**Kick-off: 200 W AC servo motor with holding brake**

Builders of small packing and pick-and-place machines need a compact motor for vertical axes, one that cannot drop its load when power fails. We plan 20,000 a year.

**Drive and duty.** The existing drive runs on 200 V and gives 2 A continuous and 6 A peak. From that we need 200 W at 3,000 rpm (0.637 N·m), 1.91 N·m peak, and 4,500 rpm at most. Feedback is 2,000 pulses a turn on two channels plus an index, as 5 V differential signals. The motor must start without hunting for its rotor position.

**Brake.** It holds 1.4 N·m without power, with less than 1° of play, and releases on 24 V ±10%, drawing no more than 8 W at 24 V. It holds a stopped axis; it does not stop a moving one.

**Mounting.** 60 mm square flange, 50 h7 pilot 3 mm high, four M5 screws on a 70 mm circle, driven from the motor side with a straight key. Shaft 14 h6, 30 mm long, with a 5 × 5 × 20 key.

**Shaft load.** 245 N sideways, 5 mm from the tip, and 74 N thrust either way. Bearings last 10,000 h at that load and 3,000 rpm.

**Size and surroundings.** At most 150 mm behind the mounting face and 1.8 kg. Outlets stand no more than 8 mm above the body, before the leads bend. Up to 40 °C ambient, insulation class B, IP55 except at the shaft opening and the plugs. Power and feedback leave on separate short leads with latching plugs.

**Cost.** Works cost below 85 euros, tooling spread over three years.

We have our own machining, moulding, press, winding and electronics lines, a paint shop and a toolroom. Regular suppliers cover castings, forgings, profiles, powder metal, rubber, springs, magnets, bearings, cable and surface treatment.

The designer's answer:

**What the memo asks of the shaft and coils**

Two limits pull against each other: 1.91 N·m from 6 A, and a 60 mm square body with M5 screws passing its corners. The side load sets the shaft and bearings. The brake must hold at its lowest friction and still release when hot on 21.6 V.

**Torque from a 54 mm core**

I choose twelve teeth and eight poles, with a core 54 mm across and 28 mm long. Two neodymium rings, 27 × 21 × 14 mm, sit on the shaft under 0.2 mm of glass tape. The bore is 28.2 mm, so 0.4 mm of air remains.

Four coils of 66 turns in series make a phase of 264 turns. With 0.95 T in the gap, a winding factor of 0.87 and 0.97 for the 7.5° offset between the rings, torque at 2 A is 3√2 × 264 × 0.87 × 0.97 × 0.95 T × 0.028 m × 0.0139 m × 2 A = 0.70 N·m. At 6 A the same sum gives 2.1 N·m. Saturation takes some of that, and I estimate 1.97 N·m. The back EMF at 4,500 rpm is about 95 V between lines, well inside a 200 V supply.

**Winding each tooth in the open**

A one-piece core needs a winding needle between the teeth. A 2 mm needle path would cost each coil side up to 1 mm, and at the shoe the sides are only 1.55 mm deep. So I split the core into twelve segments, wind each alone and slide them together by tongue and groove.

The sheets are stamped from 0.5 mm electrical steel, 56 to a segment. Thinner 0.35 mm sheet would make less heat but needs 80 strokes a segment, so I leave it out for cost. Moulded PBT caps insulate the ends, and aramid paper lines the slots. A ring-shaped circuit board joins the coils in star.

The frame is shrunk over the core by 0.09 mm. Warming by 65 K frees about 0.04 mm (54 mm × 65 K × 11e-6), so a 3 mm key and potting resin back up the fit.

**Holding with the power off**

A permanent-magnet brake has no play, but it releases only within a band of coil current, which a ±10% supply on a hot coil makes hard to keep. I use springs and a friction disc.

With one friction face, 1.4 N·m at a friction of 0.25 and 18 mm mean radius needs 1.4 / (0.25 × 0.018) = 311 N. A coil that fits here pulls about 240 N. Two faces solve it: six springs give 200 N, and 2 × 0.25 × 200 × 0.018 = 1.8 N·m. Springs 10% weak still hold 1.62 N·m.

The magnet body is pressed from iron powder, which forms its coil room without turning. The armature and fixed plate are blanked steel, ground flat. Three 7 mm spacers set the gap: 7 less 3.9 of armature and 3 of disc leaves 0.1 mm.

Play comes from two places. The spline gives 0.106 mm at 10.5 mm radius, or 0.58°. The armature on its spacers gives 0.1 mm at 22.5 mm, or 0.25°. Drilled holes with 0.3 mm of play would bring the total to 1.3°, so the armature is reamed.

**One shaft through everything**

The brake could sit behind the rear bearing, which shortens the bearing span. The encoder would then hang beyond it on a long tail and see its run-out. I put the brake between rotor and rear bearing, so the code disc sits just behind a bearing.

The span is 88.3 mm and the side load overhangs the front bearing by 33.2 mm. The 6202 in front carries 245 × 121.5 / 88.3 = 337 N, and the 6000 behind carries 92 N. Taking the shaft as 14 mm all along, it bows about 0.01 mm between the bearings, small against the 0.4 mm air gap.

A wave washer pushes the shaft rearward with 110 N, more than the 74 N thrust, so a rated pull never unseats the rear bearing. An inward thrust adds to it: the rear bearing sees 0.56 × 92 + 1.5 × 184 = 328 N, and (4,550 / 328)³ million turns is about 14,800 h at 3,000 rpm. The front one lasts longer.

The shaft is C45, turned, then ground at the output end and journals. At the inner end of the output keyway, counting only an 11 mm core, bending is 245 × 17.5 / 131 = 33 MPa.

**Reading the angle behind a brake**

A magnetic sensor would be cheaper, but the steel shaft runs through the brake's core and brings its stray field to the sensor. I choose a glass disc with 2,000 lines, an index and three pole tracks, which are to give the rotor position at power-up. An LED shines through a fixed slit 0.2 mm below the disc. A shim under the disc's hub sets that gap.

The holder is PPS, which stays stable when warm. It turns 3° each way to match the signals to the magnet poles.

**A shell that a straight key can pass**

The body is 60 mm square with each long corner cut back 10.5 mm, root radius 5 mm. An 8.5 mm M5 head clears it by 1 mm. Tie bolts and cover screws use the eight lobes beside these reliefs.

The frame has one section from end to end, so it is extruded 6063-T6. The shrink stresses it to 0.09 / 54 × 70 GPa, about 117 MPa on average. The 2.65 mm walls at the reliefs carry more, and the alloy can yield from 170 MPa: their stress has to be worked out before release, and the shrink eased if it is too high. Flange, bracket, brake housing and encoder cover have pockets and bosses. Milling them from solid would cost far more at 20,000 a year, so they are die-cast A380, machined only at their fits, faces and holes. Four M3 × 95 bolts clamp flange, frame, bracket and housing.

**Leads, earth and water**

Six power and brake wires leave through a silicone bush under a low cap, which squeezes its 1.3 mm rim to 1 mm. The resin anchors the wires. The earth wire has its own screw in the frame. The screened encoder lead passes a rubber bush in the cover, with a cable tie behind it to take a pull. Sealant closes the turned joints, and a 0.5 mm gasket squeezed to 0.4 mm closes the cover.

**Building and servicing it**

The wound stator goes into the frame, the lead is soldered and the resin poured. The frame goes on the flange and the rotor enters from the front. The brake magnet and bracket follow from the rear, and the coil's pins plug blind into a socket in the resin. Springs, spacers, armature, hub, disc and plate come next, then bearing, housing and bolts. The encoder goes on last and is aligned with the shaft driven.

Four screws open the encoder. Loosening its holder means aligning it again. The potted power lead cannot be replaced.

**Verdict against the memo**

- 0.637 N·m at 2 A: not shown yet. The 0.70 N·m rests on an assumed 0.95 T and leaves out iron and bearing drag, which is to be calculated, then the torque tested. Heating at 40 °C ambient within class B: to be tested; I expect the frame near 85 °C.
- 1.91 N·m at 6 A: to be tested. The estimate leaves only 3%; if it falls short, the slots have room for 73 turns.
- 4,500 rpm: met on voltage; balance to be tested.
- Shaft loads: met. A notch factor of 2.5 at the keyway turns 33 MPa into 83 MPa, against some 250 MPa of bending fatigue strength in C45. Bearing life: fatigue met at 14,800 h; grease life to be tested.
- Brake hold: met, 1.62 N·m with weak springs. Play: 0.84° at nominal sizes, but the 0.16° left is only 0.03 mm at the spline, so the tolerances of spline and holes must be added up, then the play tested.
- Brake power: met, 24² / 83 Ω = 6.9 W. Release when hot on 21.6 V: to be tested. About 240 N faces 220 N from the strongest springs, and only up to a gap of 0.14 mm. That leaves 0.04 mm for wear and tolerance, which suits a holding brake only. Spacers, armature and disc still need tolerances that fit it.
- Flange (60 mm, four holes on 70 mm), pilot (50 × 3 mm), shaft (14 × 30 mm, key 5 × 5 × 20), key access (1 mm beside the heads) and two leads with latching plugs: met.
- Length: met, 136 mm. Mass: met, 1.6 kg. Outlets: met, 6 mm at the encoder bush.
- Feedback: missed. The disc has its 2,000 lines, index and pole tracks, and the board carries an RS-422 driver, without which there are no 5 V differential signals. The circuit that feeds it from the photodiodes has still to be designed, and the model doesn't have it. The lead has only three signal pairs, so that circuit must also send the pole signals over them at power-up, in a form that the existing drive reads: to be agreed with the buyer, then tested. A pull above 110 N can take up the rear bearing's end play and eat into the 0.2 mm gap.
- IP55: to be tested. The shaft has no oil seal, as the memo allows, so the motor must not stand shaft-up under oil, and its manual must say so: oil that runs down the shaft can reach the friction disc and let a hanging load slip. Whether any axis stands so is still to be asked of the buyer; if one does, the shaft needs a seal.
- Cost: not costed. The 85 euros stay open until parts, labour and tooling are priced. Castings, the extruded frame, the powder-metal magnet and 0.5 mm sheet serve it.

design.py (build123d, millimetres) builds the pieces and their assembly, and ends with product, the parts list, where each made piece names the folder of its shop programs. Its other words: bodies: what moves as one, the first standing still; joins: how the copies of a body hold; joints: a tree, each at 0 in the pose drawn; after: joints that move first; stops: copies that meet at the end of a range; springs: their two ends; cables: drawn only; order: each copy with the way it comes from, and how far; show: about six seconds of the product at work; stands: false if it is held, hung or bolted down; mounted: what a wall, door or bench holds; in_place: wound, tied or threaded where it sits; carries: the load of its use; yearly: how many are made in a year; spec: the ratings, loads, sizes and flows of such a product; drives: what moves each axis; tools: tool points with their payload. Part 1 of 3:

FILE: design.py
"""200 W AC servo motor with holding brake, 60 mm flange.

Pieces of the motor have z along the shaft, growing toward the encoder, and y toward the outlets.
A station (Z_...) is a distance behind the mounting face.
"""

import math

from build123d import *


# ---------------------------------------------------------------- body
SIDE = 60
LENGTH = 136
LOBE = 19.5  # half the width of a flat, between two corner reliefs
LOBE_R = 1.5
RELIEF_R = 5
SWING = 42  # a radius clear of the flange's corners
Z_FRAME = 12
Z_BRACKET = 58
Z_HOUSING = 63
Z_ENCODER = 102.5
GASKET_T = 0.5
GASKET_GAP = 0.4  # the cover screws squeeze it by a fifth at 0.35 N m
Z_COVER = Z_ENCODER + GASKET_GAP
BORE = 54  # seat of the stator and of the bracket's spigots
FRONT_BORE = 53  # leaves a shoulder for the stator
SPIGOT = 2  # length of each spigot
PLAY = 0.06  # H7/f7, comes off each spigot
LEAD = 0.4  # lead-in chamfer
STOCK = 0.5  # on the machined faces of a casting
DRAFT, LONG_DRAFT = 1.5, 0.5  # short and long outside walls of the castings lean so much
CORE_DRAFT, LONG_CORE_DRAFT = 3, 1  # short and long cores
CAST_R = 0.8  # inside corners of castings
BOLT_R, BOLT_ANGLE, BOLT_HOLE = 30, 31, 3.4  # through bolts and cover screws stand in the eight lobes, as two pinwheels
BOLT_L = 95  # the warm aluminium stretches these bolts to 0.45 of their yield
BOLT_SINK_D, BOLT_SINK = 5.8, 3.1
DOWEL_D, DOWEL_L, DOWEL_WALL, DOWEL_DEPTH = 4, 12, 0.5, 7  # spring pins ISO 13337: they clock flange and bracket, and earth both to the frame
EARTH_POCKET, EARTH_TAP, EARTH_ANGLE = 3.8, 5, -15  # the earth screw sits in a pocket in the rear end of the frame
TAG_D, TAG_T, TAG_BARREL_D, TAG_BARREL = 5.5, 0.6, 2.5, (5.5, 10)  # crimp ring terminal, and its barrel from and to
LOCK_WASHER_T, TAG_HOLE = 0.45, 3.2
EARTH_BOW, EARTH_BOW_ANGLE = (-7.5, 19), 60  # the earth wire lies in a slack bow
Z_EARTH = Z_BRACKET - EARTH_POCKET
PITCH = {2: 0.4, 2.5: 0.45, 3: 0.5}  # ISO coarse threads
DRILL_POINT = 140

# ---------------------------------------------------------------- front flange and plate (60 mm servo flange: pilot 50 h7, four M5 on 70)
FLANGE_T, FLANGE_R = 6, 5
MOUNT_PCD, MOUNT_HOLE = 70, 5.5
PILOT_D, PILOT_H = 50, 3
RECESS_D = 48
POCKET_IN, POCKET_OUT, POCKET_FLOOR, RIB_W = 20.2, 25, 3.5, 4  # cored between the screw ribs
Z_WINDING_ROOM = 12.5  # ribs and bearing hub end 2 short of the end turns
TAP_CORE_D, LOBE_CORE_D, LOBE_CORE = 2.7, 3.6, 7.5  # a cored hole in each lobe
BOLT_TAP = 8.5
PLATE_D, PLATE_T, PLATE_HOLE = 47.7, 2, 14.6
PLATE_BOSS_D, PLATE_DISH_D, PLATE_DISH = 36.5, 30, 0.3
PLATE_SPIGOT, PLATE_SPIGOT_D, PLATE_SPIGOT_BORE = 1, 34.8, 27.5
PLATE_PCD, PLATE_SINK_D = 42, 4.5
PLATE_SCREW_HOLE, PLATE_TAP = 2.4, 5

# ---------------------------------------------------------------- bearings
FRONT_BEARING = (15, 35, 11)  # 6202: bore, outside, width
REAR_BEARING = (10, 26, 8)  # 6000
BEARING_GRIP = 0.01  # k5 journals
WAVE_OD, WAVE_ID, WAVE_T, WAVE_H, WAVE_FREE = 34.6, 28, 0.5, 1.7, 2.7  # 110 N of preload; a harder pull only takes up the rear bearing's end play
WAVE_PRESS = 0.2
Z_FRONT_BEARING = PLATE_SPIGOT + WAVE_H
LIP_T, LIP_HOLE, LIP_RELIEF_D, LIP_RELIEF = 2, 15, 22, 0.5
Z_REAR_BEARING = Z_ENCODER - LIP_T - REAR_BEARING[2]
BOND = 0.04  # play of a bonded seat
SHIM_D, SHIM_T = 14, 0.2

# ---------------------------------------------------------------- stator: 12 segments that are wound one by one, 8 poles
SLOTS = 12
SEGMENT = 360 / SLOTS
Z_CORE, SHEET_T, SHEETS = 19, 0.5, 56
CORE_L = SHEETS * SHEET_T
SHRINK_FIT = 0.09  # closes the segments' joints; 0.02 or more is left with the frame at its rated 85 C, and key and resin hold beyond that
STATOR_BORE = 28.2
TOOTH_W, SLOT_MOUTH = 4, 2
SHOE_BACK, YOKE_FLAT = 15, 24  # the winding room lies between these two
JOINT_R, TONGUE_D, JOINT_PLAY = 25.9, 1, 0.06  # tongue and groove from one segment to the next
BACK_NOTCH, BACK_NOTCH_PLAY = 25.5, 0.05  # the winder grips each segment by this notch, and one of them takes the key
STATOR_KEY_W, STATOR_KEY_L, STATOR_KEY_PLAY, STATOR_KEY_ANGLE = 3, 20, 0.2, 330  # DIN 6885 B 3 x 3 x 20
PUNCH_R = 0.25
LINER_T, LINER_FOLD, LINER_LAP = 0.25, 0.3, 2  # aramid paper, wrapped round each side of a coil
SADDLE_T, CHEEK_T, CHEEK_W, CHEEK_H = 1.5, 0.85, 11.4, 4.8
INSULATOR_R, INSULATOR_PLAY, INSULATOR_DRAFT = 26.35, 0.1, 0.5
TERMINAL_BAR_W, TERMINAL_BAR_H, WIRE_NOTCH, PEG_L = 6.8, 3.3, 2, 2
PIN_D, PIN_L, PIN_AT, PIN_PROUD, PIN_WRAP = 0.8, 5, (25.15, 2.2), 0.3, 1
COIL_IN, COIL_DEPTH = 1.55, 3  # three layers at the shoe and six at the yoke, which have room for 73 turns
TURNS, WIRE_D = 66, 0.475  # 55% copper, 2.0 ohms a phase; with warm magnets and saturating teeth 0.70 N m at 2 A and 1.97 N m at 6 A
RING_D, RING_BORE, RING_T, PIN_HOLE = 53, 30, 1, 1.1
Z_RING = Z_CORE + CORE_L + CHEEK_H
PHASE_PAD_R, PHASE_PAD_STEP, PHASE_HOLE = 17, 17, 1.2
Z_RESIN, ANCHOR_W, Z_ANCHOR, RESIN_GRIP = 54, 13.8, 57.3, 0.05  # the resin's level, and its block round the power lead's wires
EXTRUDED_BORE, EXTRUDED_HOLE = 52, 3.6
RELIEF_D, RELIEF_W = 54.3, 1.1

# ---------------------------------------------------------------- shaft and rotor (output 14 h6 x 30, key DIN 6885 5 x 5 x 20)
SHAFT_D, SHAFT_OUT = 14, 30
KEY_W, KEY_L, KEYWAY = 5, 20, 3
Z_JOURNAL, SHOULDER_D = 1.5, 19
COLLAR_D, COLLAR_L = 24, 2
MAGNET_D, MAGNET_BORE, WRAP_T = 27, 21, 0.2
MAGNET_BOND = 0.2  # 0.1 a side of elastic adhesive with spacer beads takes up the warm shaft's growth
MAGNET_SKEW = 7.5  # both rings are magnetised after bonding, in a fixture that the output keyway clocks
NECK_D, Z_NECK = 17, 54
HUB_SEAT_D, HUB_KEY_W, HUB_KEY_L, HUB_KEYWAY = 12, 4, 8, 2.5  # DIN 6885 A 4 x 4 x 8
Z_TAIL, TAIL_TAP, TAIL_PLAY = 107, 7, 0.03  # carries the encoder hub
CLOCK_D, CLOCK_L, CLOCK_WALL, CLOCK_R, CLOCK_DEPTH = 1.5, 5, 0.3, 3.4, 3  # spring pin ISO 8752 in line with the keyways: it clocks the encoder hub
CENTRE_D, CENTRE_ANGLE = 3, 60  # centre hole in the tip

# ---------------------------------------------------------------- brake
BRAKE_D, BRAKE_BORE, BRAKE_L, BRAKE_PCD = 51, 16.5, 16, 45
COIL_ROOM = (26, 39, 12)  # inner and outer diameter, depth
SPRINGS, SPRING_POCKET, SPRING_DEPTH = 6, 4.2, 12
SPRING_D, SPRING_WIRE, SPRING_COILS, SPRING_FREE = 4, 0.8, 11, 15  # 200 N in all, within 10%: the lining holds 1.8 N m at its least friction of 0.25
AIR_GAP, ARMATURE_T, LINING_T, BRAKE_PLATE_T = 0.1, 3.9, 3, 1.9  # hot, at 21.6 V and a gap of 0.14, the coil still pulls 240 N
ARMATURE_HOLE, SPACER_PLAY, SPACER_HOLE = 4.5, 0.1, 2.7
SPACER_D = ARMATURE_HOLE - SPACER_PLAY
SPACER_L = AIR_GAP + ARMATURE_T + LINING_T
BRAKE_TAP, BRAKE_LEAD_HOLE = 6.5, 6
LINING_D, LINING_BORE, LINING_RELIEF = 40, 32, 0.2
SPLINES, SPLINE_ROOT, SPLINE_TIP, SPLINE_W, SPLINE_FLANK, SPLINE_PLAY = 12, 19.5, 22.5, 2, 20, 0.05
HUB_LEAD, LINING_LEAD, PUNCH_LAND = 0.8, 0.5, 0.2  # cones on the teeth lead the disc onto the hub
HUB_L, HUB_KEY_ROOM = 8, 1.8
BOBBIN_T, BOBBIN_L, BOBBIN_PLAY = 0.9, 11.6, 0.1
BOBBIN_POST, BRAKE_END_D = (5.2, 2.6, 6), 0.3  # the post carries two pins through the magnet's back; the coil's ends are skeined
BRAKE_PIN_PITCH, BRAKE_PIN_L, BRAKE_PIN_DEPTH = 2.5, 8, 3.5
BRAKE_SOCKET, BRAKE_SOCKET_NOSE, Z_BRAKE_SOCKET, FUNNEL = (6, 6, 4.3), 1.6, 55.2, 0.7  # the pins enter it as the bracket closes the frame
Z_BOBBIN = Z_HOUSING + BRAKE_L - COIL_ROOM[2]
Z_ARMATURE = Z_HOUSING + BRAKE_L + AIR_GAP
Z_LINING = Z_ARMATURE + ARMATURE_T
Z_BRAKE_PLATE = Z_LINING + LINING_T
Z_HUB = Z_LINING + 0.5  # clear of the armature when the lining has worn
Z_HUB_KEY = Z_HUB + HUB_KEY_L / 2 + 0.3
BRAKE_LEAD_R = (COIL_ROOM[0] + COIL_ROOM[1]) / 4

# ---------------------------------------------------------------- middle bracket and brake housing
WEB_T, WEB_HOLE, WEB_ROOM = 3, 16.5, 51
WINDOW_W, WINDOW_FROM, WINDOW_TO = 7, 13, 23.5  # for the brake's pins
BRAKE_SCREW_HOLE, BRAKE_SEAT_D = 2.9, BRAKE_D + 0.2
HOUSING_ROOM, HOUSING_END_T, HOUSING_BOSS_D = 53.2, 5, 32
CHANNEL_W, CHANNEL_END = 4.6, 32.3  # cored channel in each lobe
COVER_TAP, COVER_BOSS_D, COVER_BOSS_H = 4.5, 10, 3  # the cover screws end in blind holes, so no water passes the gasket along them
RIM_D, RIM_BORE, RIM_H = 52, 48, 2.5  # locates the cover outside and the encoder inside

# ---------------------------------------------------------------- encoder
SLIT_GAP = 0.2  # set to within 0.03 by the choice of the hub's shim; the rear bearing's end play is 0.12 at most
FLINGER_GAP = 0.5  # the hub's collar throws off grease and brake dust, and touches nothing
CODE_HUB_D, CODE_COLLAR_D, CODE_COLLAR_T, CODE_SEAT_D = 14, 17.5, 1.5, 16
CODE_SCREW_SINK, Z_CODE_SCREW, CLOCK_HOLE, CLOCK_SOCKET = 6, 111, 1.6, 2
DISC_D, DISC_BORE, DISC_T = 33, 10, 1
POLE_PAIRS, POLE_TRACKS, TRACK_W = 4, (11.4, 12.1, 12.8), 0.4
OPTIC_R, OPTIC_ANGLE = 13, 210
SLIT_SIDE, SLIT_T, FENCE_H = 6, 0.5, 0.3
LED_D, LED_RIM_D, LED_RIM_T, LED_CAN, LED_LENS, LED_LEGS, LED_PITCH = 4.7, 5.4, 0.4, 3.4, 1, 2.5, 2.54  # TO-18
HOLDER_BASE, HOLDER_BORE, HOLDER_WALL, HOLDER_WALL_H, HOLDER_DRAFT = 2, 35, 1.5, 14, 1
POD_D, POD_FROM, POD_TO, POD_DECK, LED_PLAY = 7.5, 6, 11, 2, 0.2
TUNNEL_W = 6
POST_R, POST_D, POST_H, POST_PILOT, POST_DEPTH, POST_CORE = 20.5, 5.2, 15.5, 1.8, 6, 2.4
HOLDER_SCREW_R, HOLDER_SCREW_HOLE, HOLDER_PLAY, HOLDER_TURN = 21.5, 2.4, 0.35, 3  # the play centres the slit, and 3 degrees each way trim the pole angle
BOARD_D, BOARD_BORE, BOARD_T, BOARD_FLAT, BOARD_HOLE = 47, 7, 1.6, 21, 2.4
BOARD_NOTCH_W, BOARD_NOTCH_L = 7, 5  # the holder's screws and their driver pass here
DETECTOR = (6, 8, 2.3)
LINE_DRIVER, LINE_DRIVER_X = (5, 4.4, 1.2, 6.4), 11  # TSSOP-16: length, width, height, width over the legs
GH_PITCH, GH_DEEP, GH_HIGH, GH_GRIP = 1.25, 4, 4.2, 0.04  # JST GH sockets and plugs
SIGNAL_WAYS, SIGNAL_SOCKET_Y, LAMP_SOCKET_R = 9, 15, 17
Z_SLIT = Z_ENCODER + POD_TO
Z_DISC = Z_SLIT + SLIT_T + SLIT_GAP
Z_BOARD = Z_ENCODER + POST_H
Z_CODE_HUB = Z_ENCODER - LIP_T + SHIM_T

# ---------------------------------------------------------------- encoder cover
COVER_WALL, COVER_EDGE_R = 2, 1
COVER_RECESS, COVER_RECESS_R = 7, 3.4
COVER_SCREW_L, COVER_CORE_D = 30, 4.9  # the cored holes taper to 3.5 under the heads

# ---------------------------------------------------------------- outlets and label
PHASE_D, BRAKE_WIRE_D, WIRE_STEP = 1.8, 1.4, 2.7
POWER_WIRE_D = 4 * [PHASE_D] + 2 * [BRAKE_WIRE_D]
Z_PHASES, Z_BRAKE_WIRES = 54.1, 56.2
NOTCH_W, NOTCH_L, NOTCH_R = 12.4, 6.2, 1.5  # in the frame's rear end
Z_OUTLET = Z_BRACKET - NOTCH_L / 2
BUSH_DEEP, BUSH_RIM, BUSH_RIM_T, BUSH_HIGH = 3.3, 0.8, 1.3, 3.2  # the cap squeezes the rim by 23%
BUSH_GRIP, WIRE_GRIP, CORD_GRIP = 0.25, 0.2, 0.4  # the rubber between notch and lead is squeezed by about a sixth
CAP_W, CAP_FROM, CAP_TO, CAP_T, CAP_R, CAP_POCKET = 17, 49.5, 70.5, 2.5, 4, 1
CAP_SCREW_X, Z_CAP_SCREW, CAP_SCREW_HOLE = 3.5, 66.5, 2.9
CORD_D, Z_CORD, CORE_D = 6, 109, 0.9
TIE_W, TIE_T, TIE_HEAD, TIE_BITE = 2.5, 1, (5, 4.7, 3.6), 0.6  # a cable tie bites into the jacket behind the bush
GROMMET_W, GROMMET_RIM, GROMMET_RIM_T, GROMMET_HIGH, GROMMET_TIP_D = 9, 1.1, 1.2, 6, 8
LABEL_W, LABEL_L, LABEL_T, Z_LABEL = 34, 20, 0.1, 31

SLEEVE_D, BUNDLE_R = 7.5, 2.05
MARKER_D, MARKER_WALL = 10.3, 0.4
POWER_ROUTE = [(-4, 54, 78), (-18, 38, 86), (-37, 25, 87), (-56, 11, 83), (-73, -6, 75), (-85, -23, 67), (-91, -44, 56), (-90, -65, 44), (-84, -83, 34), (-76, -94, 29), (-63, -102.5, 26)]
MARKER_FROM, MARKER_TO = (-70, -99, 27), (-36, -116, 22)
CORD_ROUTE = [(-2.5, 104.5, 77.5), (-11.5, 96.5, 85.5), (-25, 91, 88), (-47, 80, 85), (-68, 67, 77), (-87, 48, 67), (-101, 22, 54), (-105, -4, 42), (-98, -29, 30), (-87, -45, 20), (-75, -58, 12)]
PLUG_PITCH, PLUG_BODY, PLUG_NOSE, SILO_D = 6.35, (15, 14, 20.3), 12.4, 5.4  # Universal MATE-N-LOK, 2 x 3 ways
POWER_PLUG_AT, POWER_PLUG_HEADING, POWER_PLUG_DIP = (-25, -114.5, 18.5), 7, 21
HOOD_L, HOOD_BACK, HOOD_FRONT, HOOD_T, NOSE = 36, 18, 21, 11, (9, 13.6, 6.4)
HOOD_NICK, HOOD_NICK_Y = (1.6, 1.6, 1.2), 6.6
HOOD_SEAM = 0.3  # between the hood's two shells
SHELL_T, SHELL_TAB, SHELL_TAB_STEP = 0.4, 1.6, 4.2
SIGNAL_PLUG_AT, SIGNAL_PLUG_HEADING, SIGNAL_PLUG_DIP, SIGNAL_PLUG_ROLL = (-58, -83, 7.5), -69, -6, -14
FILM_T, FILM_TO = 0.2, -3.5
FILM_FROM = -SHAFT_OUT - FILM_T
BAND_W, BAND_T, BAND_AT = 2, 1, (-21.5, -24)


# ================================================================ shared sketches and tools
def polar(radius, angle):
    return radius * math.cos(math.radians(angle)), radius * math.sin(math.radians(angle))


def circle_of(radius, count, start=0):
    return [polar(radius, start + 360 * k / count) for k in range(count)]


def slope(angle):
    return math.tan(math.radians(angle))


BOLTS = circle_of(BOLT_R, 4, BOLT_ANGLE)
COVER_SCREWS = circle_of(BOLT_R, 4, 90 - BOLT_ANGLE)
EARTH_AT, DOWEL_AT = COVER_SCREWS[1:3]
MOUNT_HOLES = circle_of(MOUNT_PCD / 2, 4, 45)
PLATE_SCREWS = circle_of(PLATE_PCD / 2, 3, 90)
SPRING_POCKETS = circle_of(BRAKE_PCD / 2, SPRINGS)
SPACERS = circle_of(BRAKE_PCD / 2, 3, 90)
BRAKE_SCREWS = circle_of(BRAKE_PCD / 2, 3, 30)
HOLDER_SCREWS = circle_of(HOLDER_SCREW_R, 2, OPTIC_ANGLE + 90)
POSTS = circle_of(POST_R, 3, OPTIC_ANGLE + 60)
TOOTH_ANGLES = [SEGMENT * k for k in range(SLOTS)]
PHASE_PADS = [polar(PHASE_PAD_R, 90 + k * PHASE_PAD_STEP) for k in (-1, 0, 1)]
PHASE_X = [k * WIRE_STEP for k in (1.5, 0.5, -0.5, -1.5)]  # U, V, W, earth
BRAKE_WIRE_X = [-WIRE_STEP / 2, WIRE_STEP / 2]
BRAKE_PINS = [(side * BRAKE_PIN_PITCH / 2, BRAKE_LEAD_R) for side in (-1, 1)]
CLOCK_AT = (0, CLOCK_R)


def half_section(points):
    """A closed outline of (radius, z) points, to be revolved about z."""
    with BuildSketch(Plane.XZ) as section:
        Polygon(*points, align=None)
    return section.sketch


def bored(profile):
    """The room inside a bore's profile."""
    return half_section([(0, profile[0][1]), *profile, (0, profile[-1][1])])


def turned_off(profile, side):
    """The stock beyond an end's profile; side is -1 at a front end and 1 at a rear end."""
    far = profile[0][1] + 10 * side
    return half_section([*profile, (profile[-1][0], far), (profile[0][0], far)])


def drill_tip(d):
    return d / 2 / slope(DRILL_POINT / 2)


def drilled_depth(size, thread):
    """Depth of the full tap drill under a blind thread."""
    return thread + 3 * PITCH[size]


def blind_hole(d, depth):
    """A drilled hole that goes down from z = 0."""
    with BuildPart() as hole:
        revolve(half_section([(0, 0), (d / 2, 0), (d / 2, -depth), (0, -depth - drill_tip(d))]), Axis.Z)
    return hole.part


def tapped_hole(size, thread):
    """A blind tapped hole that goes down from z = 0."""
    core, depth = size - PITCH[size], drilled_depth(size, thread)
    with BuildPart() as hole:
        revolve(half_section([(0, 0), (size / 2, 0), (size / 2, -thread), (core / 2, -thread), (core / 2, -depth), (0, -depth - drill_tip(core))]), Axis.Z)
    return hole.part


def from_front(points, z):
    """Places for holes that enter a front face at z."""
    return [Location((x, y, z), (180, 0, 0)) for x, y in points]


def from_rear(points, z):
    return [Location((x, y, z)) for x, y in points]


UP = (Align.CENTER, Align.CENTER, Align.MIN)
DOWN = (Align.CENTER, Align.CENTER, Align.MAX)


def body_outline(z=0, inset=0):
    """The square section with its four corner reliefs."""
    half, lobe = SIDE / 2 - inset, LOBE - inset
    with BuildSketch(Plane.XY.offset(z)) as outline:
        Rectangle(2 * half, 2 * half)
        with GridLocations(2 * lobe + SIDE / 2, 2 * lobe + SIDE / 2, 2, 2):
            RectangleRounded(SIDE / 2, SIDE / 2, RELIEF_R + inset, mode=Mode.SUBTRACT)
        fillet([v for v in outline.vertices() if max(abs(v.X), abs(v.Y)) > half - 0.01], LOBE_R)
    return outline.sketch


def drafted(sketch, amount, angle):
    """An extrusion whose walls lean in by the draft angle."""
    solids = []
    for face in sketch.faces():
        pull = face.normal_at() * math.copysign(1, amount)
        with BuildPart() as part:
            extrude(face, amount=amount)
            draft([wall for wall in part.faces() if abs(wall.normal_at().dot(pull)) < 0.01], Plane(face.center(), z_dir=pull), angle)
        solids.append(part.solid())
    return Part(Compound(solids).wrapped)


def ring(outside, inside, length, edge=0):
    with BuildPart() as part:
        with BuildSketch():
            Circle(outside / 2)
            Circle(inside / 2, mode=Mode.SUBTRACT)
        extrude(amount=length)
        if edge:
            chamfer(part.edges().filter_by(GeomType.CIRCLE), edge)
    return part.part


def roots(part, z, beyond):
    """The circles at z, larger than a radius, where a ring stands on its face."""
    return [e for e in part.edges().filter_by(GeomType.CIRCLE) if e.length > beyond and e.radius > beyond and (e.arc_center - Vector(0, 0, z)).length < 0.01]


def spigot_profile(d, z, side):
    """From the outside in: a joint face at z and the spigot that stands on it."""
    r, end = (d - PLAY) / 2, z + side * SPIGOT
    return [(SWING, z), (r, z), (r, end - side * LEAD), (r - LEAD, end)]


# ================================================================ housings
FLANGE_FRONT = [(SWING, 0), (PILOT_D / 2, 0), (PILOT_D / 2, -PILOT_H + 0.3), (PILOT_D / 2 - 0.3, -PILOT_H), (RECESS_D / 2 - 2, -PILOT_H)]
FLANGE_REAR = [*spigot_profile(FRONT_BORE, Z_FRAME, 1), (POCKET_OUT - 2, Z_FRAME + SPIGOT)]
FLANGE_BORE = [(RECESS_D / 2, -PILOT_H), (RECESS_D / 2, 0), (FRONT_BEARING[1] / 2 + LEAD, 0), (FRONT_BEARING[1] / 2, LEAD), (FRONT_BEARING[1] / 2, Z_FRAME + SPIGOT)]


def flange_pockets():
    top = Z_FRAME + SPIGOT + STOCK
    with BuildPart() as pockets:
        with BuildSketch(Plane.XY.offset(top), mode=Mode.PRIVATE) as mouths:
            Circle(POCKET_OUT)
            Circle(POCKET_IN, mode=Mode.SUBTRACT)
            with PolarLocations(POCKET_OUT, len(PLATE_SCREWS), 90):
                Rectangle(POCKET_OUT, RIB_W, mode=Mode.SUBTRACT)
            fillet(mouths.vertices(), 1.6)
        add(drafted(mouths.sketch, POCKET_FLOOR - top, CORE_DRAFT))
        fillet(pockets.edges().group_by(Axis.Z)[0], CAST_R)
        with BuildSketch(Plane.XY.offset(top)):
            Circle(POCKET_OUT + 0.1)
        extrude(amount=Z_WINDING_ROOM - top, taper=CORE_DRAFT)
        for points, d in ((BOLTS, TAP_CORE_D), (COVER_SCREWS, LOBE_CORE_D)):
            with BuildSketch(Plane.XY.offset(Z_FRAME + STOCK)):
                with Locations(*points):
                    Circle(d / 2)
            extrude(amount=-LOBE_CORE + (1 if d == LOBE_CORE_D else 0), taper=DRAFT)
    return pockets.part


def flange_casting():
    front, rear = -PILOT_H - STOCK, Z_FRAME + SPIGOT + STOCK
    waist, lean = FRONT_BEARING[1] / 2 - 0.8, slope(CORE_DRAFT)
    with BuildPart() as casting:
        with BuildSketch(Plane.XY.offset(FLANGE_T)):
            RectangleRounded(SIDE, SIDE, FLANGE_R)
        extrude(amount=-FLANGE_T - STOCK, taper=DRAFT)
        add(drafted(body_outline(FLANGE_T), Z_FRAME + STOCK - FLANGE_T, DRAFT))
        pilot, recess, spigot = PILOT_D / 2 + STOCK, RECESS_D / 2 - STOCK, FRONT_BORE / 2 + STOCK
        revolve(half_section([(recess, front), (pilot, front), (pilot + PILOT_H * lean, -STOCK), (recess - PILOT_H * lean, -STOCK)]), Axis.Z)
        revolve(bored([(spigot + SPIGOT * lean, Z_FRAME + STOCK), (spigot, rear)]), Axis.Z)
        fillet(roots(casting, -STOCK, waist) + roots(casting, Z_FRAME + STOCK, waist), STOCK)
        revolve(bored([(waist + (FLANGE_T + STOCK) * lean, -STOCK), (waist, FLANGE_T), (waist + (rear - FLANGE_T) * lean, rear)]), Axis.Z, mode=Mode.SUBTRACT)
        add(flange_pockets(), mode=Mode.SUBTRACT)
    return casting.part


def make_front_flange():
    with BuildPart() as flange:
        add(flange_casting())
        revolve(turned_off(FLANGE_FRONT, -1), Axis.Z, mode=Mode.SUBTRACT)
        revolve(turned_off(FLANGE_REAR, 1), Axis.Z, mode=Mode.SUBTRACT)
        revolve(bored(FLANGE_BORE), Axis.Z, mode=Mode.SUBTRACT)
        with Locations(*MOUNT_HOLES):
            Cylinder(MOUNT_HOLE / 2, FLANGE_T, align=UP, mode=Mode.SUBTRACT)
        with Locations(*from_front(PLATE_SCREWS, 0)):
            add(tapped_hole(2, PLATE_TAP), mode=Mode.SUBTRACT)
        with Locations(*from_rear(BOLTS, Z_FRAME)):
            add(tapped_hole(3, BOLT_TAP), mode=Mode.SUBTRACT)
        with Locations((*DOWEL_AT, Z_FRAME)):
            add(blind_hole(DOWEL_D, DOWEL_DEPTH), mode=Mode.SUBTRACT)
    return flange.part


def front_plate_section():
    hole, rim, boss, dish = PLATE_HOLE / 2, PLATE_D / 2, PLATE_BOSS_D / 2, PLATE_DISH_D / 2
    spigot, inner = PLATE_SPIGOT_D / 2, PLATE_SPIGOT_BORE / 2
    return [(hole, -PILOT_H + PLATE_DISH), (dish - PLATE_DISH, -PILOT_H + PLATE_DISH), (dish, -PILOT_H), (boss, -PILOT_H), (boss, -PLATE_T), (rim, -PLATE_T),
            (rim, 0), (spigot, 0), (spigot, PLATE_SPIGOT), (inner, PLATE_SPIGOT), (inner, 0), (hole, 0)]


def make_front_plate():
    with BuildPart() as plate:
        revolve(half_section(front_plate_section()), Axis.Z)
        with Locations(*from_front(PLATE_SCREWS, -PLATE_T)):
            CounterSinkHole(PLATE_SCREW_HOLE / 2, PLATE_SINK_D / 2, PLATE_T, counter_sink_angle=90)
    return plate.part


FRAME_L = Z_BRACKET - Z_FRAME
FRAME_BORE = [(BORE / 2 + LEAD, FRAME_L), (BORE / 2, FRAME_L - LEAD), (BORE / 2, Z_CORE - Z_FRAME), (FRONT_BORE / 2, Z_CORE - Z_FRAME), (FRONT_BORE / 2, LEAD), (FRONT_BORE / 2 + LEAD, 0)]


def stator_keyway():
    """Extruded with the section, in one lobe."""
    end = BACK_NOTCH + STATOR_KEY_W + STATOR_KEY_PLAY
    with BuildSketch() as keyway:
        with PolarLocations(end - STATOR_KEY_W, 1, STATOR_KEY_ANGLE):
            RectangleRounded(2 * STATOR_KEY_W, STATOR_KEY_W + STATOR_KEY_PLAY, 0.4)
    return keyway.sketch


def make_stator_frame():
    with BuildPart() as frame:
        extrude(body_outline(), amount=FRAME_L)
        extrude(stator_keyway(), amount=FRAME_L, mode=Mode.SUBTRACT)
        with Locations(*BOLTS):
            Cylinder(EXTRUDED_HOLE / 2, FRAME_L, align=UP, mode=Mode.SUBTRACT)
        revolve(bored(FRAME_BORE), Axis.Z, mode=Mode.SUBTRACT)
        with Locations((0, 0, Z_CORE - Z_FRAME)):  # relief at the shoulder
            Cylinder(RELIEF_D / 2, RELIEF_W, align=UP, mode=Mode.SUBTRACT)
        with Locations(*from_front([DOWEL_AT], 0), *from_rear([DOWEL_AT], FRAME_L)):
            add(blind_hole(DOWEL_D, DOWEL_DEPTH), mode=Mode.SUBTRACT)
        with BuildSketch(Plane.XY.offset(FRAME_L)):  # pocket for the earth tag, open to the bore
            with Locations(Pos(EARTH_AT) * Rot(0, 0, EARTH_ANGLE)):
                SlotCenterPoint((TAG_BARREL[1] / 2, 0), (0, 0), BOLT_SINK_D)
        extrude(amount=-EARTH_POCKET, mode=Mode.SUBTRACT)
        with Locations((*EARTH_AT, Z_EARTH - Z_FRAME)):
            add(tapped_hole(3, EARTH_TAP), mode=Mode.SUBTRACT)
        with BuildSketch(Plane.XZ.offset(-SIDE / 2)):  # notch for the power bush
            with Locations((0, FRAME_L)):
                RectangleRounded(NOTCH_W, 2 * NOTCH_L, NOTCH_R)
        extrude(amount=SIDE / 8, mode=Mode.SUBTRACT)
    return frame.part


BRACKET_L = Z_HOUSING - Z_BRACKET
WEB_FRONT = BRACKET_L - WEB_T
BRACKET_FRONT = [*spigot_profile(BORE, 0, -1), (WEB_ROOM / 2 - 2, -SPIGOT)]
BRACKET_REAR = [*spigot_profile(BORE, BRACKET_L, 1), (BRAKE_D / 2 - 2, BRACKET_L + SPIGOT)]
BRACKET_SEAT = [(BRAKE_SEAT_D / 2 + 0.3, BRACKET_L + SPIGOT), (BRAKE_SEAT_D / 2, BRACKET_L + SPIGOT - 0.3), (BRAKE_SEAT_D / 2, BRACKET_L), (WEB_HOLE / 2 - 1, BRACKET_L)]
SPIGOT_GAP = NOTCH_W + 2  # the front spigot stops short of the power bush


def bracket_front_room():
    """What the die's front half forms behind the parting: the recess, the shaft hole and the window for the brake's pins."""
    back = BRACKET_L + STOCK
    with BuildPart() as room:
        revolve(bored([(WEB_ROOM / 2 + 0.1, -SPIGOT - STOCK), (WEB_ROOM / 2 - 0.2, WEB_FRONT)]), Axis.Z)
        fillet(room.edges().group_by(Axis.Z)[-1], 0.5)
        with BuildSketch(Plane.XY.offset(WEB_FRONT)):
            Circle(WEB_HOLE / 2 + 0.3)
            with Locations((0, (WINDOW_FROM + WINDOW_TO) / 2)):
                RectangleRounded(WINDOW_W, WINDOW_TO - WINDOW_FROM, 2.5)
        extrude(amount=back - WEB_FRONT, taper=5)
    return room.part


def bracket_casting():
    front, rear, back = -SPIGOT - STOCK, BRACKET_L + SPIGOT + STOCK, BRACKET_L + STOCK
    spigot, seat, lean = BORE / 2 + STOCK, BRAKE_D / 2 - STOCK, SPIGOT * slope(2 * CORE_DRAFT)
    with BuildPart() as casting:
        revolve(bored([(spigot, front), (spigot + lean, -STOCK)]), Axis.Z)
        with BuildSketch(Plane.YZ.rotated((0, 0, -90)).offset(-SIDE / 2)):
            Polygon((-SPIGOT_GAP / 2, -STOCK), (-SPIGOT_GAP / 2 - lean, front), (SPIGOT_GAP / 2 + lean, front), (SPIGOT_GAP / 2, -STOCK), align=None)
        extrude(amount=SIDE / 4, mode=Mode.SUBTRACT)
        add(drafted(body_outline(-STOCK), back + STOCK, DRAFT))
        revolve(half_section([(seat - lean, back), (spigot + lean, back), (spigot, rear), (seat, rear)]), Axis.Z)
        fillet(roots(casting, back, 0), STOCK)
        add(bracket_front_room(), mode=Mode.SUBTRACT)
    return casting.part


def make_middle_bracket():
    with BuildPart() as bracket:
        add(bracket_casting())
        revolve(turned_off(BRACKET_FRONT, -1), Axis.Z, mode=Mode.SUBTRACT)
        revolve(turned_off(BRACKET_REAR, 1), Axis.Z, mode=Mode.SUBTRACT)
        revolve(bored(BRACKET_SEAT), Axis.Z, mode=Mode.SUBTRACT)
        for points, d in ((BOLTS, BOLT_HOLE), ([DOWEL_AT], DOWEL_D), (BRAKE_SCREWS, BRAKE_SCREW_HOLE)):
            with Locations(*points):
                Cylinder(d / 2, BRACKET_L, align=UP, mode=Mode.SUBTRACT)
    return bracket.part


HOUSING_L = Z_ENCODER - Z_HOUSING
HOUSING_FLOOR = HOUSING_L - HOUSING_END_T
SEAT_FROM, SEAT_TO = Z_REAR_BEARING - Z_HOUSING, HOUSING_L - LIP_T
SEAT_R = (REAR_BEARING[1] + BOND) / 2
HOUSING_MOUTH = [(BORE / 2 + LEAD, 0), (BORE / 2, LEAD), (BORE / 2, SPIGOT + STOCK), (HOUSING_ROOM / 2 - STOCK, SPIGOT + STOCK)]
HOUSING_SEAT = [(SEAT_R + LEAD + STOCK, SEAT_FROM - STOCK), (SEAT_R, SEAT_FROM + LEAD), (SEAT_R, SEAT_TO), (LIP_RELIEF_D / 2, SEAT_TO), (LIP_RELIEF_D / 2, SEAT_TO + LIP_RELIEF),
                (LIP_HOLE / 2, SEAT_TO + LIP_RELIEF), (LIP_HOLE / 2, HOUSING_L + STOCK)]
HOUSING_REAR = [(SWING, HOUSING_L), ((RIM_D - PLAY) / 2, HOUSING_L), ((RIM_D - PLAY) / 2, HOUSING_L + RIM_H - LEAD), ((RIM_D - PLAY) / 2 - LEAD, HOUSING_L + RIM_H), (RIM_BORE / 2 - 2, HOUSING_L + RIM_H)]
HOUSING_RECESS = [(RIM_BORE / 2 + LEAD, HOUSING_L + RIM_H), (RIM_BORE / 2, HOUSING_L + RIM_H - LEAD), (RIM_BORE / 2, HOUSING_L), (LIP_HOLE / 2 - 1, HOUSING_L)]


def housing_room():
    """The brake's room, with a channel in each lobe and the rough bearing seat."""
    lean = slope(CORE_DRAFT)
    with BuildPart() as room:
        with BuildSketch(Plane.XY.offset(-STOCK), mode=Mode.PRIVATE) as mouth:
            Circle(HOUSING_ROOM / 2)
            for start in (BOLT_ANGLE, 90 - BOLT_ANGLE):
                with PolarLocations(CHANNEL_END / 2, 4, start):
                    SlotOverall(CHANNEL_END, CHANNEL_W)
            fillet([v for v in mouth.vertices() if abs(math.hypot(v.X, v.Y) - HOUSING_ROOM / 2) < 0.01], 1)
        add(drafted(mouth.sketch, HOUSING_FLOOR + STOCK, LONG_CORE_DRAFT))
        fillet(room.edges().group_by(Axis.Z)[-1], CAST_R)
        with BuildSketch(Plane.XY.offset(HOUSING_FLOOR)):
            with Locations(*COVER_SCREWS):
                Circle(COVER_BOSS_D / 2)
        extrude(amount=-COVER_BOSS_H, taper=2 * CORE_DRAFT, mode=Mode.SUBTRACT)
        boss = HOUSING_BOSS_D / 2
        revolve(bored([(boss, SEAT_FROM), (boss + 0.3, HOUSING_FLOOR - 1), (boss + 1.3, HOUSING_FLOOR)]), Axis.Z, mode=Mode.SUBTRACT)
        seat, hole, floor, back = SEAT_R - 0.3, LIP_HOLE / 2 - 0.3, SEAT_TO - STOCK, HOUSING_L + STOCK
        revolve(bored([(seat, SEAT_FROM), (seat - (floor - SEAT_FROM) * lean, floor), (hole, floor), (hole - 0.3, back)]), Axis.Z)
    return room.part


def housing_casting():
    back, top = HOUSING_L + STOCK, HOUSING_L + RIM_H + STOCK
    outer, inner, lean = RIM_D / 2 + STOCK, RIM_BORE / 2 - STOCK, RIM_H * slope(2 * CORE_DRAFT)
    with BuildPart() as casting:
        add(drafted(body_outline(-STOCK), back + STOCK, LONG_DRAFT))
        revolve(half_section([(inner - lean, back), (outer + lean, back), (outer, top), (inner, top)]), Axis.Z)
        fillet(roots(casting, back, 0), STOCK)
        add(housing_room(), mode=Mode.SUBTRACT)
        with BuildSketch(Plane.XY.offset(back)):
            with Locations(*COVER_SCREWS):
                Circle(TAP_CORE_D / 2)
        extrude(amount=-COVER_TAP - STOCK, taper=DRAFT, mode=Mode.SUBTRACT)
    return casting.part


def make_brake_housing():
    with BuildPart() as housing:
        add(housing_casting())
        Box(2 * SIDE, 2 * SIDE, 2 * STOCK, align=DOWN, mode=Mode.SUBTRACT)
        for profile in (HOUSING_MOUTH, HOUSING_SEAT, HOUSING_RECESS):
            revolve(bored(profile), Axis.Z, mode=Mode.SUBTRACT)
        revolve(turned_off(HOUSING_REAR, 1), Axis.Z, mode=Mode.SUBTRACT)
        with Locations(*from_rear(BOLTS, HOUSING_L)):
            Cylinder(BOLT_SINK_D / 2, BOLT_SINK, align=DOWN, mode=Mode.SUBTRACT)
            add(blind_hole(BOLT_HOLE, HOUSING_END_T + 1), mode=Mode.SUBTRACT)
        with Locations(*from_rear(COVER_SCREWS, HOUSING_L)):
            add(tapped_hole(3, COVER_TAP), mode=Mode.SUBTRACT)
        with Locations(*from_rear(HOLDER_SCREWS, HOUSING_L)):
            Cylinder(2 / 2, HOUSING_END_T, align=DOWN, mode=Mode.SUBTRACT)
        with Locations(*[Location((x, SIDE / 2, Z_CAP_SCREW - Z_HOUSING), (-90, 0, 0)) for x in (-CAP_SCREW_X, CAP_SCREW_X)]):
            Cylinder(2.5 / 2, 5, align=DOWN, mode=Mode.SUBTRACT)
    return housing.part


COVER_L = LENGTH - Z_COVER
COVER_SEAT = COVER_L - COVER_RECESS
COVER_PILOT = RIM_H + 0.3
CORD_AT = Z_CORD - Z_COVER


def screw_corners(z, radius):
    """The corner of each lobe that holds a cover screw, out from a radius round the screw."""
    x, y = COVER_SCREWS[0]
    reach = SIDE / 4
    with BuildSketch(Plane.XY.offset(z)) as corners:
        for k in range(4):
            with Locations(Rot(0, 0, 90 * k) * Pos(x - radius + reach / 2, y - radius + reach / 2)):
                RectangleRounded(reach, reach, radius)
    return corners.sketch


def cord_notch(width, front):
    """A U that is open toward the front, across the top wall; y of the sketch is the piece's z."""
    with BuildSketch() as notch:
        flare = (CORD_AT - front) * slope(CORE_DRAFT)
        with BuildLine():
            Polyline((-width / 2, CORD_AT), (-width / 2 - flare, front), (width / 2 + flare, front), (width / 2, CORD_AT))
            CenterArc((0, CORD_AT), width / 2, 0, 180)
        make_face()
    return notch.sketch


def top_plane(y):
    """Sketch plane at height y whose normal points down."""
    return Plane.XZ.offset(-y)


def cover_skin():
    with BuildPart() as skin:
        add(drafted(body_outline(-STOCK), COVER_L + STOCK, LONG_DRAFT))
        fillet(skin.edges().group_by(Axis.Z)[-1], COVER_EDGE_R)
    return skin.part


def cover_room():
    with BuildPart() as room:
        with BuildSketch(Plane.XY.offset(-STOCK), mode=Mode.PRIVATE) as mouth:
            add(body_outline(inset=COVER_WALL))
            add(screw_corners(0, COVER_RECESS_R + COVER_WALL - 0.5), mode=Mode.SUBTRACT)
            fillet([v for v in mouth.vertices() if is_corner(mouth.sketch_local, v)], 1.5)
        add(drafted(mouth.sketch, COVER_L - COVER_WALL + STOCK, LONG_CORE_DRAFT))
        fillet(room.edges().group_by(Axis.Z)[-1], CAST_R)
        with BuildSketch(Plane.XY.offset(-STOCK)):
            with Locations(*COVER_SCREWS):
                Circle(COVER_CORE_D / 2)
        extrude(amount=COVER_SEAT + STOCK, taper=DRAFT)
    return room.part


def is_corner(sketch, vertex):
    """True where two edges of an outline meet at an angle."""
    at = Vector(vertex)
    ways = [e.tangent_at(t) for e in sketch.edges() for t in (0, 1) if (e.position_at(t) - at).length < 1e-4]
    return len(ways) == 2 and abs(ways[0].dot(ways[1])) < 0.99


def cover_notch():
    with BuildPart() as notch:
        extrude(top_plane(SIDE / 2 + 1) * cord_notch(GROMMET_W, -STOCK), amount=COVER_WALL + 2)
    return notch.part


def cover_recesses():
    with BuildPart() as recesses:
        add(drafted(screw_corners(COVER_L, COVER_RECESS_R + 0.2), -COVER_RECESS, DRAFT))
        fillet(recesses.edges().group_by(Axis.Z)[0], 0.5)
    return recesses.part


def cover_casting():
    with BuildPart() as casting:
        add(cover_skin())
        add(cover_recesses(), mode=Mode.SUBTRACT)
        add(cover_room(), mode=Mode.SUBTRACT)
        add(cover_notch(), mode=Mode.SUBTRACT)
    return casting.part


def make_encoder_cover():
    with BuildPart() as cover:
        add(cover_casting())
        Box(2 * SIDE, 2 * SIDE, 2 * STOCK, align=DOWN, mode=Mode.SUBTRACT)
        Cylinder(RIM_D / 2, COVER_PILOT, align=UP, mode=Mode.SUBTRACT)
    return cover.part


def make_cover_gasket():
    with BuildPart() as gasket:
        with BuildSketch():
            add(body_outline(inset=0.3))
            Circle(RIM_D / 2 + 0.1, mode=Mode.SUBTRACT)
            with Locations(*COVER_SCREWS):
                Circle(BOLT_HOLE / 2 - 0.1, mode=Mode.SUBTRACT)
        extrude(amount=GASKET_T)
    return gasket.part


# ================================================================ stator
def segment_side(x):
    """Half the width of a segment, at x from the axis."""
    return x * slope(SEGMENT / 2)


def segment_band(start, end, play=0):
    """The room of one segment between two distances from the axis."""
    near, far = segment_side(start) - play, segment_side(end) - play
    with BuildSketch() as band:
        Polygon((start, -near), (end, -far), (end, far), (start, near), align=None)
    return band.sketch


def make_tooth_lamination():
    """One tooth with its shoe and its twelfth of the yoke; x is radial from the motor's axis."""
    with BuildPart() as lamination:
        with BuildSketch() as outline:
            add(segment_band(STATOR_BORE / 4, SWING))
            Circle((BORE + SHRINK_FIT) / 2, mode=Mode.INTERSECT)
            Circle(STATOR_BORE / 2, mode=Mode.SUBTRACT)
            with Locations(*[((SHOE_BACK + YOKE_FLAT) / 2, side * (TOOTH_W + YOKE_FLAT) / 2) for side in (-1, 1)]):
                RectangleRounded(YOKE_FLAT - SHOE_BACK, YOKE_FLAT, PUNCH_R, mode=Mode.SUBTRACT)
            with PolarLocations(SHOE_BACK, 2, -SEGMENT / 2, SEGMENT, endpoint=True):
                Rectangle(TOOTH_W, SLOT_MOUTH, mode=Mode.SUBTRACT)
            fillet([v for v in outline.vertices() if v.X < SHOE_BACK + 0.01 and abs(v.Y) > TOOTH_W / 2 + 2 * PUNCH_R], PUNCH_R)
            with Locations((BACK_NOTCH + STATOR_KEY_W / 2, 0)):
                RectangleRounded(STATOR_KEY_W, STATOR_KEY_W + BACK_NOTCH_PLAY, PUNCH_R, mode=Mode.SUBTRACT)
            with Locations(polar(JOINT_R, SEGMENT / 2)):
                Circle(TONGUE_D / 2)
            with Locations(polar(JOINT_R, -SEGMENT / 2)):
                Circle((TONGUE_D + JOINT_PLAY) / 2, mode=Mode.SUBTRACT)
        extrude(amount=SHEET_T)
    return lamination.part


PINS = [(PIN_AT[0], side * PIN_AT[1]) for side in (-1, 1)]  # start and finish of a coil
PIN_FOOT = CHEEK_H + RING_T + PIN_PROUD - PIN_L


def make_tooth_insulator():
    """Caps one end of a segment; x is radial from the motor's axis and z = 0 is the core's end."""
    with BuildPart() as insulator:
        with BuildSketch():  # cheeks that hold the end turns
            add(segment_band(SHOE_BACK - CHEEK_T, SHOE_BACK, INSULATOR_PLAY))
            with Locations((YOKE_FLAT + CHEEK_T / 2, 0)):
                Rectangle(CHEEK_T, CHEEK_W)
        extrude(amount=CHEEK_H, taper=INSULATOR_DRAFT)
        with BuildSketch():  # saddle between the two slot liners
            with Locations(((SHOE_BACK + YOKE_FLAT) / 2, 0)):
                Rectangle(YOKE_FLAT - SHOE_BACK + CHEEK_T, TOOTH_W)
        extrude(amount=SADDLE_T)
        for start, width, height, lean in ((YOKE_FLAT + CHEEK_T / 2, TERMINAL_BAR_W, TERMINAL_BAR_H, INSULATOR_DRAFT),  # bar for the two pins
                                           (BACK_NOTCH, STATOR_KEY_W - INSULATOR_PLAY, -PEG_L, 0)):  # peg in the segment's notch
            with BuildSketch():
                with Locations((start, 0)):
                    RectangleRounded(SIDE, width, PUNCH_R, align=(Align.MIN, Align.CENTER))
                Circle(INSULATOR_R, mode=Mode.INTERSECT)
            extrude(amount=height, taper=lean)
        with Locations(*from_rear(PINS, TERMINAL_BAR_H)):
            Box(2 * WIRE_NOTCH, WIRE_NOTCH, CHEEK_H, align=UP, mode=Mode.SUBTRACT)
            Cylinder((PIN_D + BOND) / 2, TERMINAL_BAR_H - PIN_FOOT, align=DOWN, mode=Mode.SUBTRACT)
    return insulator.part


COIL_W, COIL_L = TOOTH_W + 2 * LINER_T, CORE_L + 2 * SADDLE_T  # the coil's window
FLAP_Y = COIL_W / 2 + COIL_DEPTH + LINER_T
FLAP_KNEE = FLAP_Y / slope(SEGMENT / 2)


def make_slot_liner():
    """Lines shoe, tooth and yoke on the +y side, and stands out as far as the saddles. Its two flaps are open for winding, and are then folded over each other."""
    lap = YOKE_FLAT - LINER_T - LINER_LAP
    with BuildPart() as liner:
        with BuildSketch():
            with BuildLine():
                FilletPolyline((lap, segment_side(lap)), (YOKE_FLAT, segment_side(YOKE_FLAT)), (YOKE_FLAT, TOOTH_W / 2), (SHOE_BACK, TOOTH_W / 2),
                               (SHOE_BACK, segment_side(SHOE_BACK)), (FLAP_KNEE, FLAP_Y), (YOKE_FLAT - 2 * LINER_T, FLAP_Y), radius=LINER_FOLD)
                offset(amount=LINER_T, side=Side.RIGHT)
            make_face()
        extrude(amount=COIL_L / 2, both=True)
    return liner.part


def pin_wrap(wire):
    """A wire's turns round a terminal pin."""
    return ring(PIN_D + 2 * wire, PIN_D, PIN_WRAP)


def make_stator_coil():
    """The winding of one tooth, with both wire ends wrapped on their pins; z = 0 is the middle of the core."""
    inner, wraps = SHOE_BACK + LINER_T, CORE_L / 2 + TERMINAL_BAR_H
    with BuildPart() as coil:
        for x, depth in ((inner, COIL_IN), (FLAP_KNEE + LINER_T, COIL_DEPTH), (YOKE_FLAT - LINER_T, COIL_DEPTH)):
            with BuildSketch(Plane.YZ.offset(x)):
                RectangleRounded(COIL_W + 2 * depth, COIL_L + 2 * depth, depth)
        loft(ruled=True)
        Box(3 * YOKE_FLAT, COIL_W, COIL_L, mode=Mode.SUBTRACT)
        with Locations(*from_rear(PINS, wraps)):
            add(pin_wrap(WIRE_D))
            with Locations(Location((-(PIN_D + WIRE_D) / 2, 0, PIN_WRAP / 2), (0, -90, 0))):
                Cylinder(WIRE_D / 2, WIRE_NOTCH, align=UP)
    return coil.part


def make_terminal_pin(length):
    with BuildPart() as pin:
        Cylinder(PIN_D / 2, length, align=UP)
        chamfer(pin.edges().filter_by(GeomType.CIRCLE), 0.2)
    return pin.part


PIN_ANGLE = math.degrees(math.atan2(PIN_AT[1], PIN_AT[0]))


def coil_pins(angle):
    """Start and finish of the coil on the tooth at that angle."""
    return [polar(math.hypot(*PIN_AT), angle + side * PIN_ANGLE) for side in (-1, 1)]


def ring_outline():
    with BuildSketch() as outline:
        Circle(RING_D / 2)
        Circle(RING_BORE / 2, mode=Mode.SUBTRACT)
    return outline.sketch


def make_connection_ring():
    with BuildPart() as board:
        with BuildSketch():
            add(ring_outline())
            with Locations(*[pin for angle in TOOTH_ANGLES for pin in coil_pins(angle)]):
                Circle(PIN_HOLE / 2, mode=Mode.SUBTRACT)
            with Locations(*PHASE_PADS):
                Circle(PHASE_HOLE / 2, mode=Mode.SUBTRACT)
        extrude(amount=RING_T)
    return board.part

def make_brake_socket():
    wide, long, high = BRAKE_SOCKET
    with BuildPart() as socket:
        with Locations((0, BRAKE_LEAD_R - BRAKE_SOCKET_NOSE)):
            Box(wide, long, high, align=(Align.CENTER, Align.MIN, Align.MIN))
        with Locations(*from_rear(BRAKE_PINS, high)):
            CounterSinkHole((PIN_D - GH_GRIP) / 2, PIN_D / 2 + FUNNEL, high - 0.5, counter_sink_angle=60)
            with Locations(Location((0, 0, Z_BRAKE_WIRES - Z_BRAKE_SOCKET - high), (-90, 0, 0))):
                Cylinder(BRAKE_WIRE_D / 2, long, align=UP, mode=Mode.SUBTRACT)
    return socket.part


def wire_ways():
    """The power lead's wires from their terminals to the bush, as points with their directions: U, V, W, earth and the brake's pair."""
    up, from_tag = Vector(0, 1, 0), Vector(polar(1, EARTH_ANGLE))
    bush = [Vector(x, SIDE / 2 - BUSH_DEEP, z) for places, z in ((PHASE_X, Z_PHASES), (BRAKE_WIRE_X, Z_BRAKE_WIRES)) for x in places]
    pads = [Vector(*pad, Z_RING + RING_T + PHASE_D / 2) for pad in PHASE_PADS]
    barrel = Vector(*EARTH_AT, Z_EARTH + LOCK_WASHER_T + TAG_BARREL_D / 2) + from_tag * TAG_BARREL[1]
    inside = [*[[(pad, (end - pad).normalized())] for pad, end in zip(pads, bush)],
              [(barrel, from_tag), (Vector(*EARTH_BOW, Z_RESIN + PHASE_D * 0.6), Vector(polar(1, EARTH_BOW_ANGLE)))],
              *[[(Vector(x, y + PIN_D / 2, Z_BRAKE_WIRES), up)] for x, y in BRAKE_PINS]]
    return [[*start, (end, up)] for start, end in zip(inside, bush)]


def make_stator_potting():
    """Cast in the frame round a mandrel."""
    rear = Z_CORE + CORE_L
    with BuildPart() as resin:
        revolve(bored([(FRONT_BORE / 2, Z_CORE - CHEEK_H), (FRONT_BORE / 2, Z_CORE)]), Axis.Z)
        revolve(bored([(BORE / 2, rear), (BORE / 2, Z_RESIN)]), Axis.Z)
        with BuildSketch(Plane.XY.offset(Z_CORE)):
            with PolarLocations(SHOE_BACK / 2, SLOTS, SEGMENT / 2):
                Rectangle(SHOE_BACK, SLOT_MOUTH)
        extrude(amount=CORE_L)
        with BuildSketch(Plane.XY.offset(Z_RESIN)):  # block that anchors the wires
            Rectangle(ANCHOR_W, SIDE / 2, align=(Align.CENTER, Align.MIN))
            Circle(BORE / 2, mode=Mode.INTERSECT)
        extrude(amount=Z_ANCHOR - Z_RESIN)
        Cylinder(STATOR_BORE / 2, Z_ANCHOR, align=UP, mode=Mode.SUBTRACT)
        with Locations((0, BRAKE_LEAD_R - BRAKE_SOCKET_NOSE, Z_BRAKE_SOCKET)):
            Box(*BRAKE_SOCKET, align=(Align.CENTER, Align.MIN, Align.MIN), mode=Mode.SUBTRACT)
        with Locations((0, SIDE / 2 - BUSH_DEEP, Z_BRACKET - NOTCH_L)):  # the bush
            Box(NOTCH_W, BUSH_DEEP, NOTCH_L, align=(Align.CENTER, Align.MIN, Align.MIN), mode=Mode.SUBTRACT)
        for d, route in zip(POWER_WIRE_D, wire_ways()):
            spots, headings = zip(*route)
            with BuildLine() as line:
                Spline(*spots, tangents=headings)
            with BuildSketch(Plane(spots[0], z_dir=headings[0])):
                Circle((d - RESIN_GRIP) / 2)
            sweep(path=line.line, mode=Mode.SUBTRACT)
        with BuildSketch(Plane.XY.offset(Z_RING)):
            add(ring_outline())
        extrude(amount=RING_T, mode=Mode.SUBTRACT)
        with BuildSketch(Plane.XY.offset(Z_CORE - SADDLE_T)):  # the slots
            RegularPolygon(YOKE_FLAT, SLOTS, major_radius=False, rotation=SEGMENT / 2)
            RegularPolygon(SHOE_BACK, SLOTS, major_radius=False, rotation=SEGMENT / 2, mode=Mode.SUBTRACT)
        extrude(amount=COIL_L, mode=Mode.SUBTRACT)
        with Locations(*[(*pin, rear + PIN_FOOT) for angle in TOOTH_ANGLES for pin in coil_pins(angle)]):
            Cylinder((PIN_D + BOND) / 2, PIN_L, align=UP, mode=Mode.SUBTRACT)
        for piece, places in ((make_tooth_insulator(), [Location((0, 0, Z_CORE), (180, 0, 0)), Pos(0, 0, rear)]), (make_stator_coil(), [Pos(0, 0, rear - CORE_L / 2)])):
            with Locations(*places):
                with PolarLocations(0, SLOTS):
                    add(piece, mode=Mode.SUBTRACT)
    return resin.part


# ================================================================ rotor
FRONT_JOURNAL_D, REAR_JOURNAL_D = FRONT_BEARING[0] + BEARING_GRIP, REAR_BEARING[0] + BEARING_GRIP
Z_SHOULDER = Z_FRONT_BEARING + FRONT_BEARING[2]
SHAFT_STEPS = [  # diameter, from, to
    (SHAFT_D, -SHAFT_OUT, Z_JOURNAL), (FRONT_JOURNAL_D, Z_JOURNAL, Z_SHOULDER), (SHOULDER_D, Z_SHOULDER, Z_CORE - COLLAR_L), (COLLAR_D, Z_CORE - COLLAR_L, Z_CORE),
    (MAGNET_BORE - MAGNET_BOND, Z_CORE, Z_CORE + CORE_L + 1), (NECK_D, Z_CORE + CORE_L + 1, Z_NECK), (SHAFT_D, Z_NECK, Z_HUB), (HUB_SEAT_D - BOND, Z_HUB, Z_REAR_BEARING),
    (REAR_JOURNAL_D, Z_REAR_BEARING, Z_ENCODER - LIP_T), (REAR_BEARING[0] - TAIL_PLAY, Z_ENCODER - LIP_T, Z_TAIL)]
SHAFT_EDGE = 0.3


def shaft_profile(steps):
    """Radius and z from tip to tail, with a chamfer on each outer corner."""
    points = []
    for k, (d, start, end) in enumerate(steps):
        before, after = steps[k - 1][0] if k else 0, steps[k + 1][0] if k + 1 < len(steps) else 0
        points += [(d / 2 - SHAFT_EDGE, start), (d / 2, start + SHAFT_EDGE)] if d - before > 2 * SHAFT_EDGE else [(d / 2, start)]
        points += [(d / 2, end - SHAFT_EDGE), (d / 2 - SHAFT_EDGE, end)] if d - after > 2 * SHAFT_EDGE else [(d / 2, end)]
    return points


def make_shaft():
    with BuildPart() as shaft:
        revolve(bored(shaft_profile(SHAFT_STEPS)), Axis.Z)
        revolve(half_section([(0, -SHAFT_OUT), (CENTRE_D / 2, -SHAFT_OUT), (0, -SHAFT_OUT + CENTRE_D / 2 / slope(CENTRE_ANGLE / 2))]), Axis.Z, mode=Mode.SUBTRACT)
        with Locations((0, 0, Z_TAIL)):
            add(tapped_hole(3, TAIL_TAP), mode=Mode.SUBTRACT)
        with Locations((*CLOCK_AT, Z_TAIL)):
            add(blind_hole(CLOCK_D, CLOCK_DEPTH), mode=Mode.SUBTRACT)
        with BuildSketch(top_plane(SHAFT_D / 2 - KEYWAY)):
            with Locations((0, -SHAFT_OUT)):
                SlotCenterToCenter(2 * KEY_L, KEY_W, rotation=90)
        extrude(amount=-KEYWAY, mode=Mode.SUBTRACT)
        with BuildSketch(top_plane(HUB_SEAT_D / 2 - HUB_KEYWAY)):
            with Locations((0, Z_HUB_KEY)):
                SlotOverall(HUB_KEY_L, HUB_KEY_W, rotation=90)
        extrude(amount=-HUB_KEYWAY, mode=Mode.SUBTRACT)
    return shaft.part


def make_square_key(length, side):
    with BuildPart() as key:
        Box(length, side, side, align=UP)
        chamfer(key.edges(), 0.3)
    return key.part


def make_hub_key():
    with BuildPart() as key:
        with BuildSketch():
            SlotOverall(HUB_KEY_L, HUB_KEY_W)
        extrude(amount=HUB_KEY_W)
        chamfer(key.edges().group_by(Axis.Z)[0] + key.edges().group_by(Axis.Z)[-1], 0.2)
    return key.part


def make_magnet_ring():
    return ring(MAGNET_D, MAGNET_BORE, CORE_L / 2, 0.3)


def make_magnet_wrap():
    return ring(MAGNET_D + 2 * WRAP_T, MAGNET_D, CORE_L)


def make_inner_ring(bore, outside, width):
    with BuildPart() as inner:
        add(ring(bore + 0.32 * (outside - bore), bore, width, 0.3))
        with Locations((0, 0, width / 2)):  # raceway
            Torus((bore + outside) / 4, 0.15 * (outside - bore) + 0.05, mode=Mode.SUBTRACT)
    return inner.part


def make_outer_ring(bore, outside, width):
    with BuildPart() as outer:
        add(ring(outside, bore + 0.32 * (outside - bore) + 0.6, width, 0.3))
        with Locations((0, 0, width / 2)):
            Torus((bore + outside) / 4, 0.15 * (outside - bore))
    return outer.part
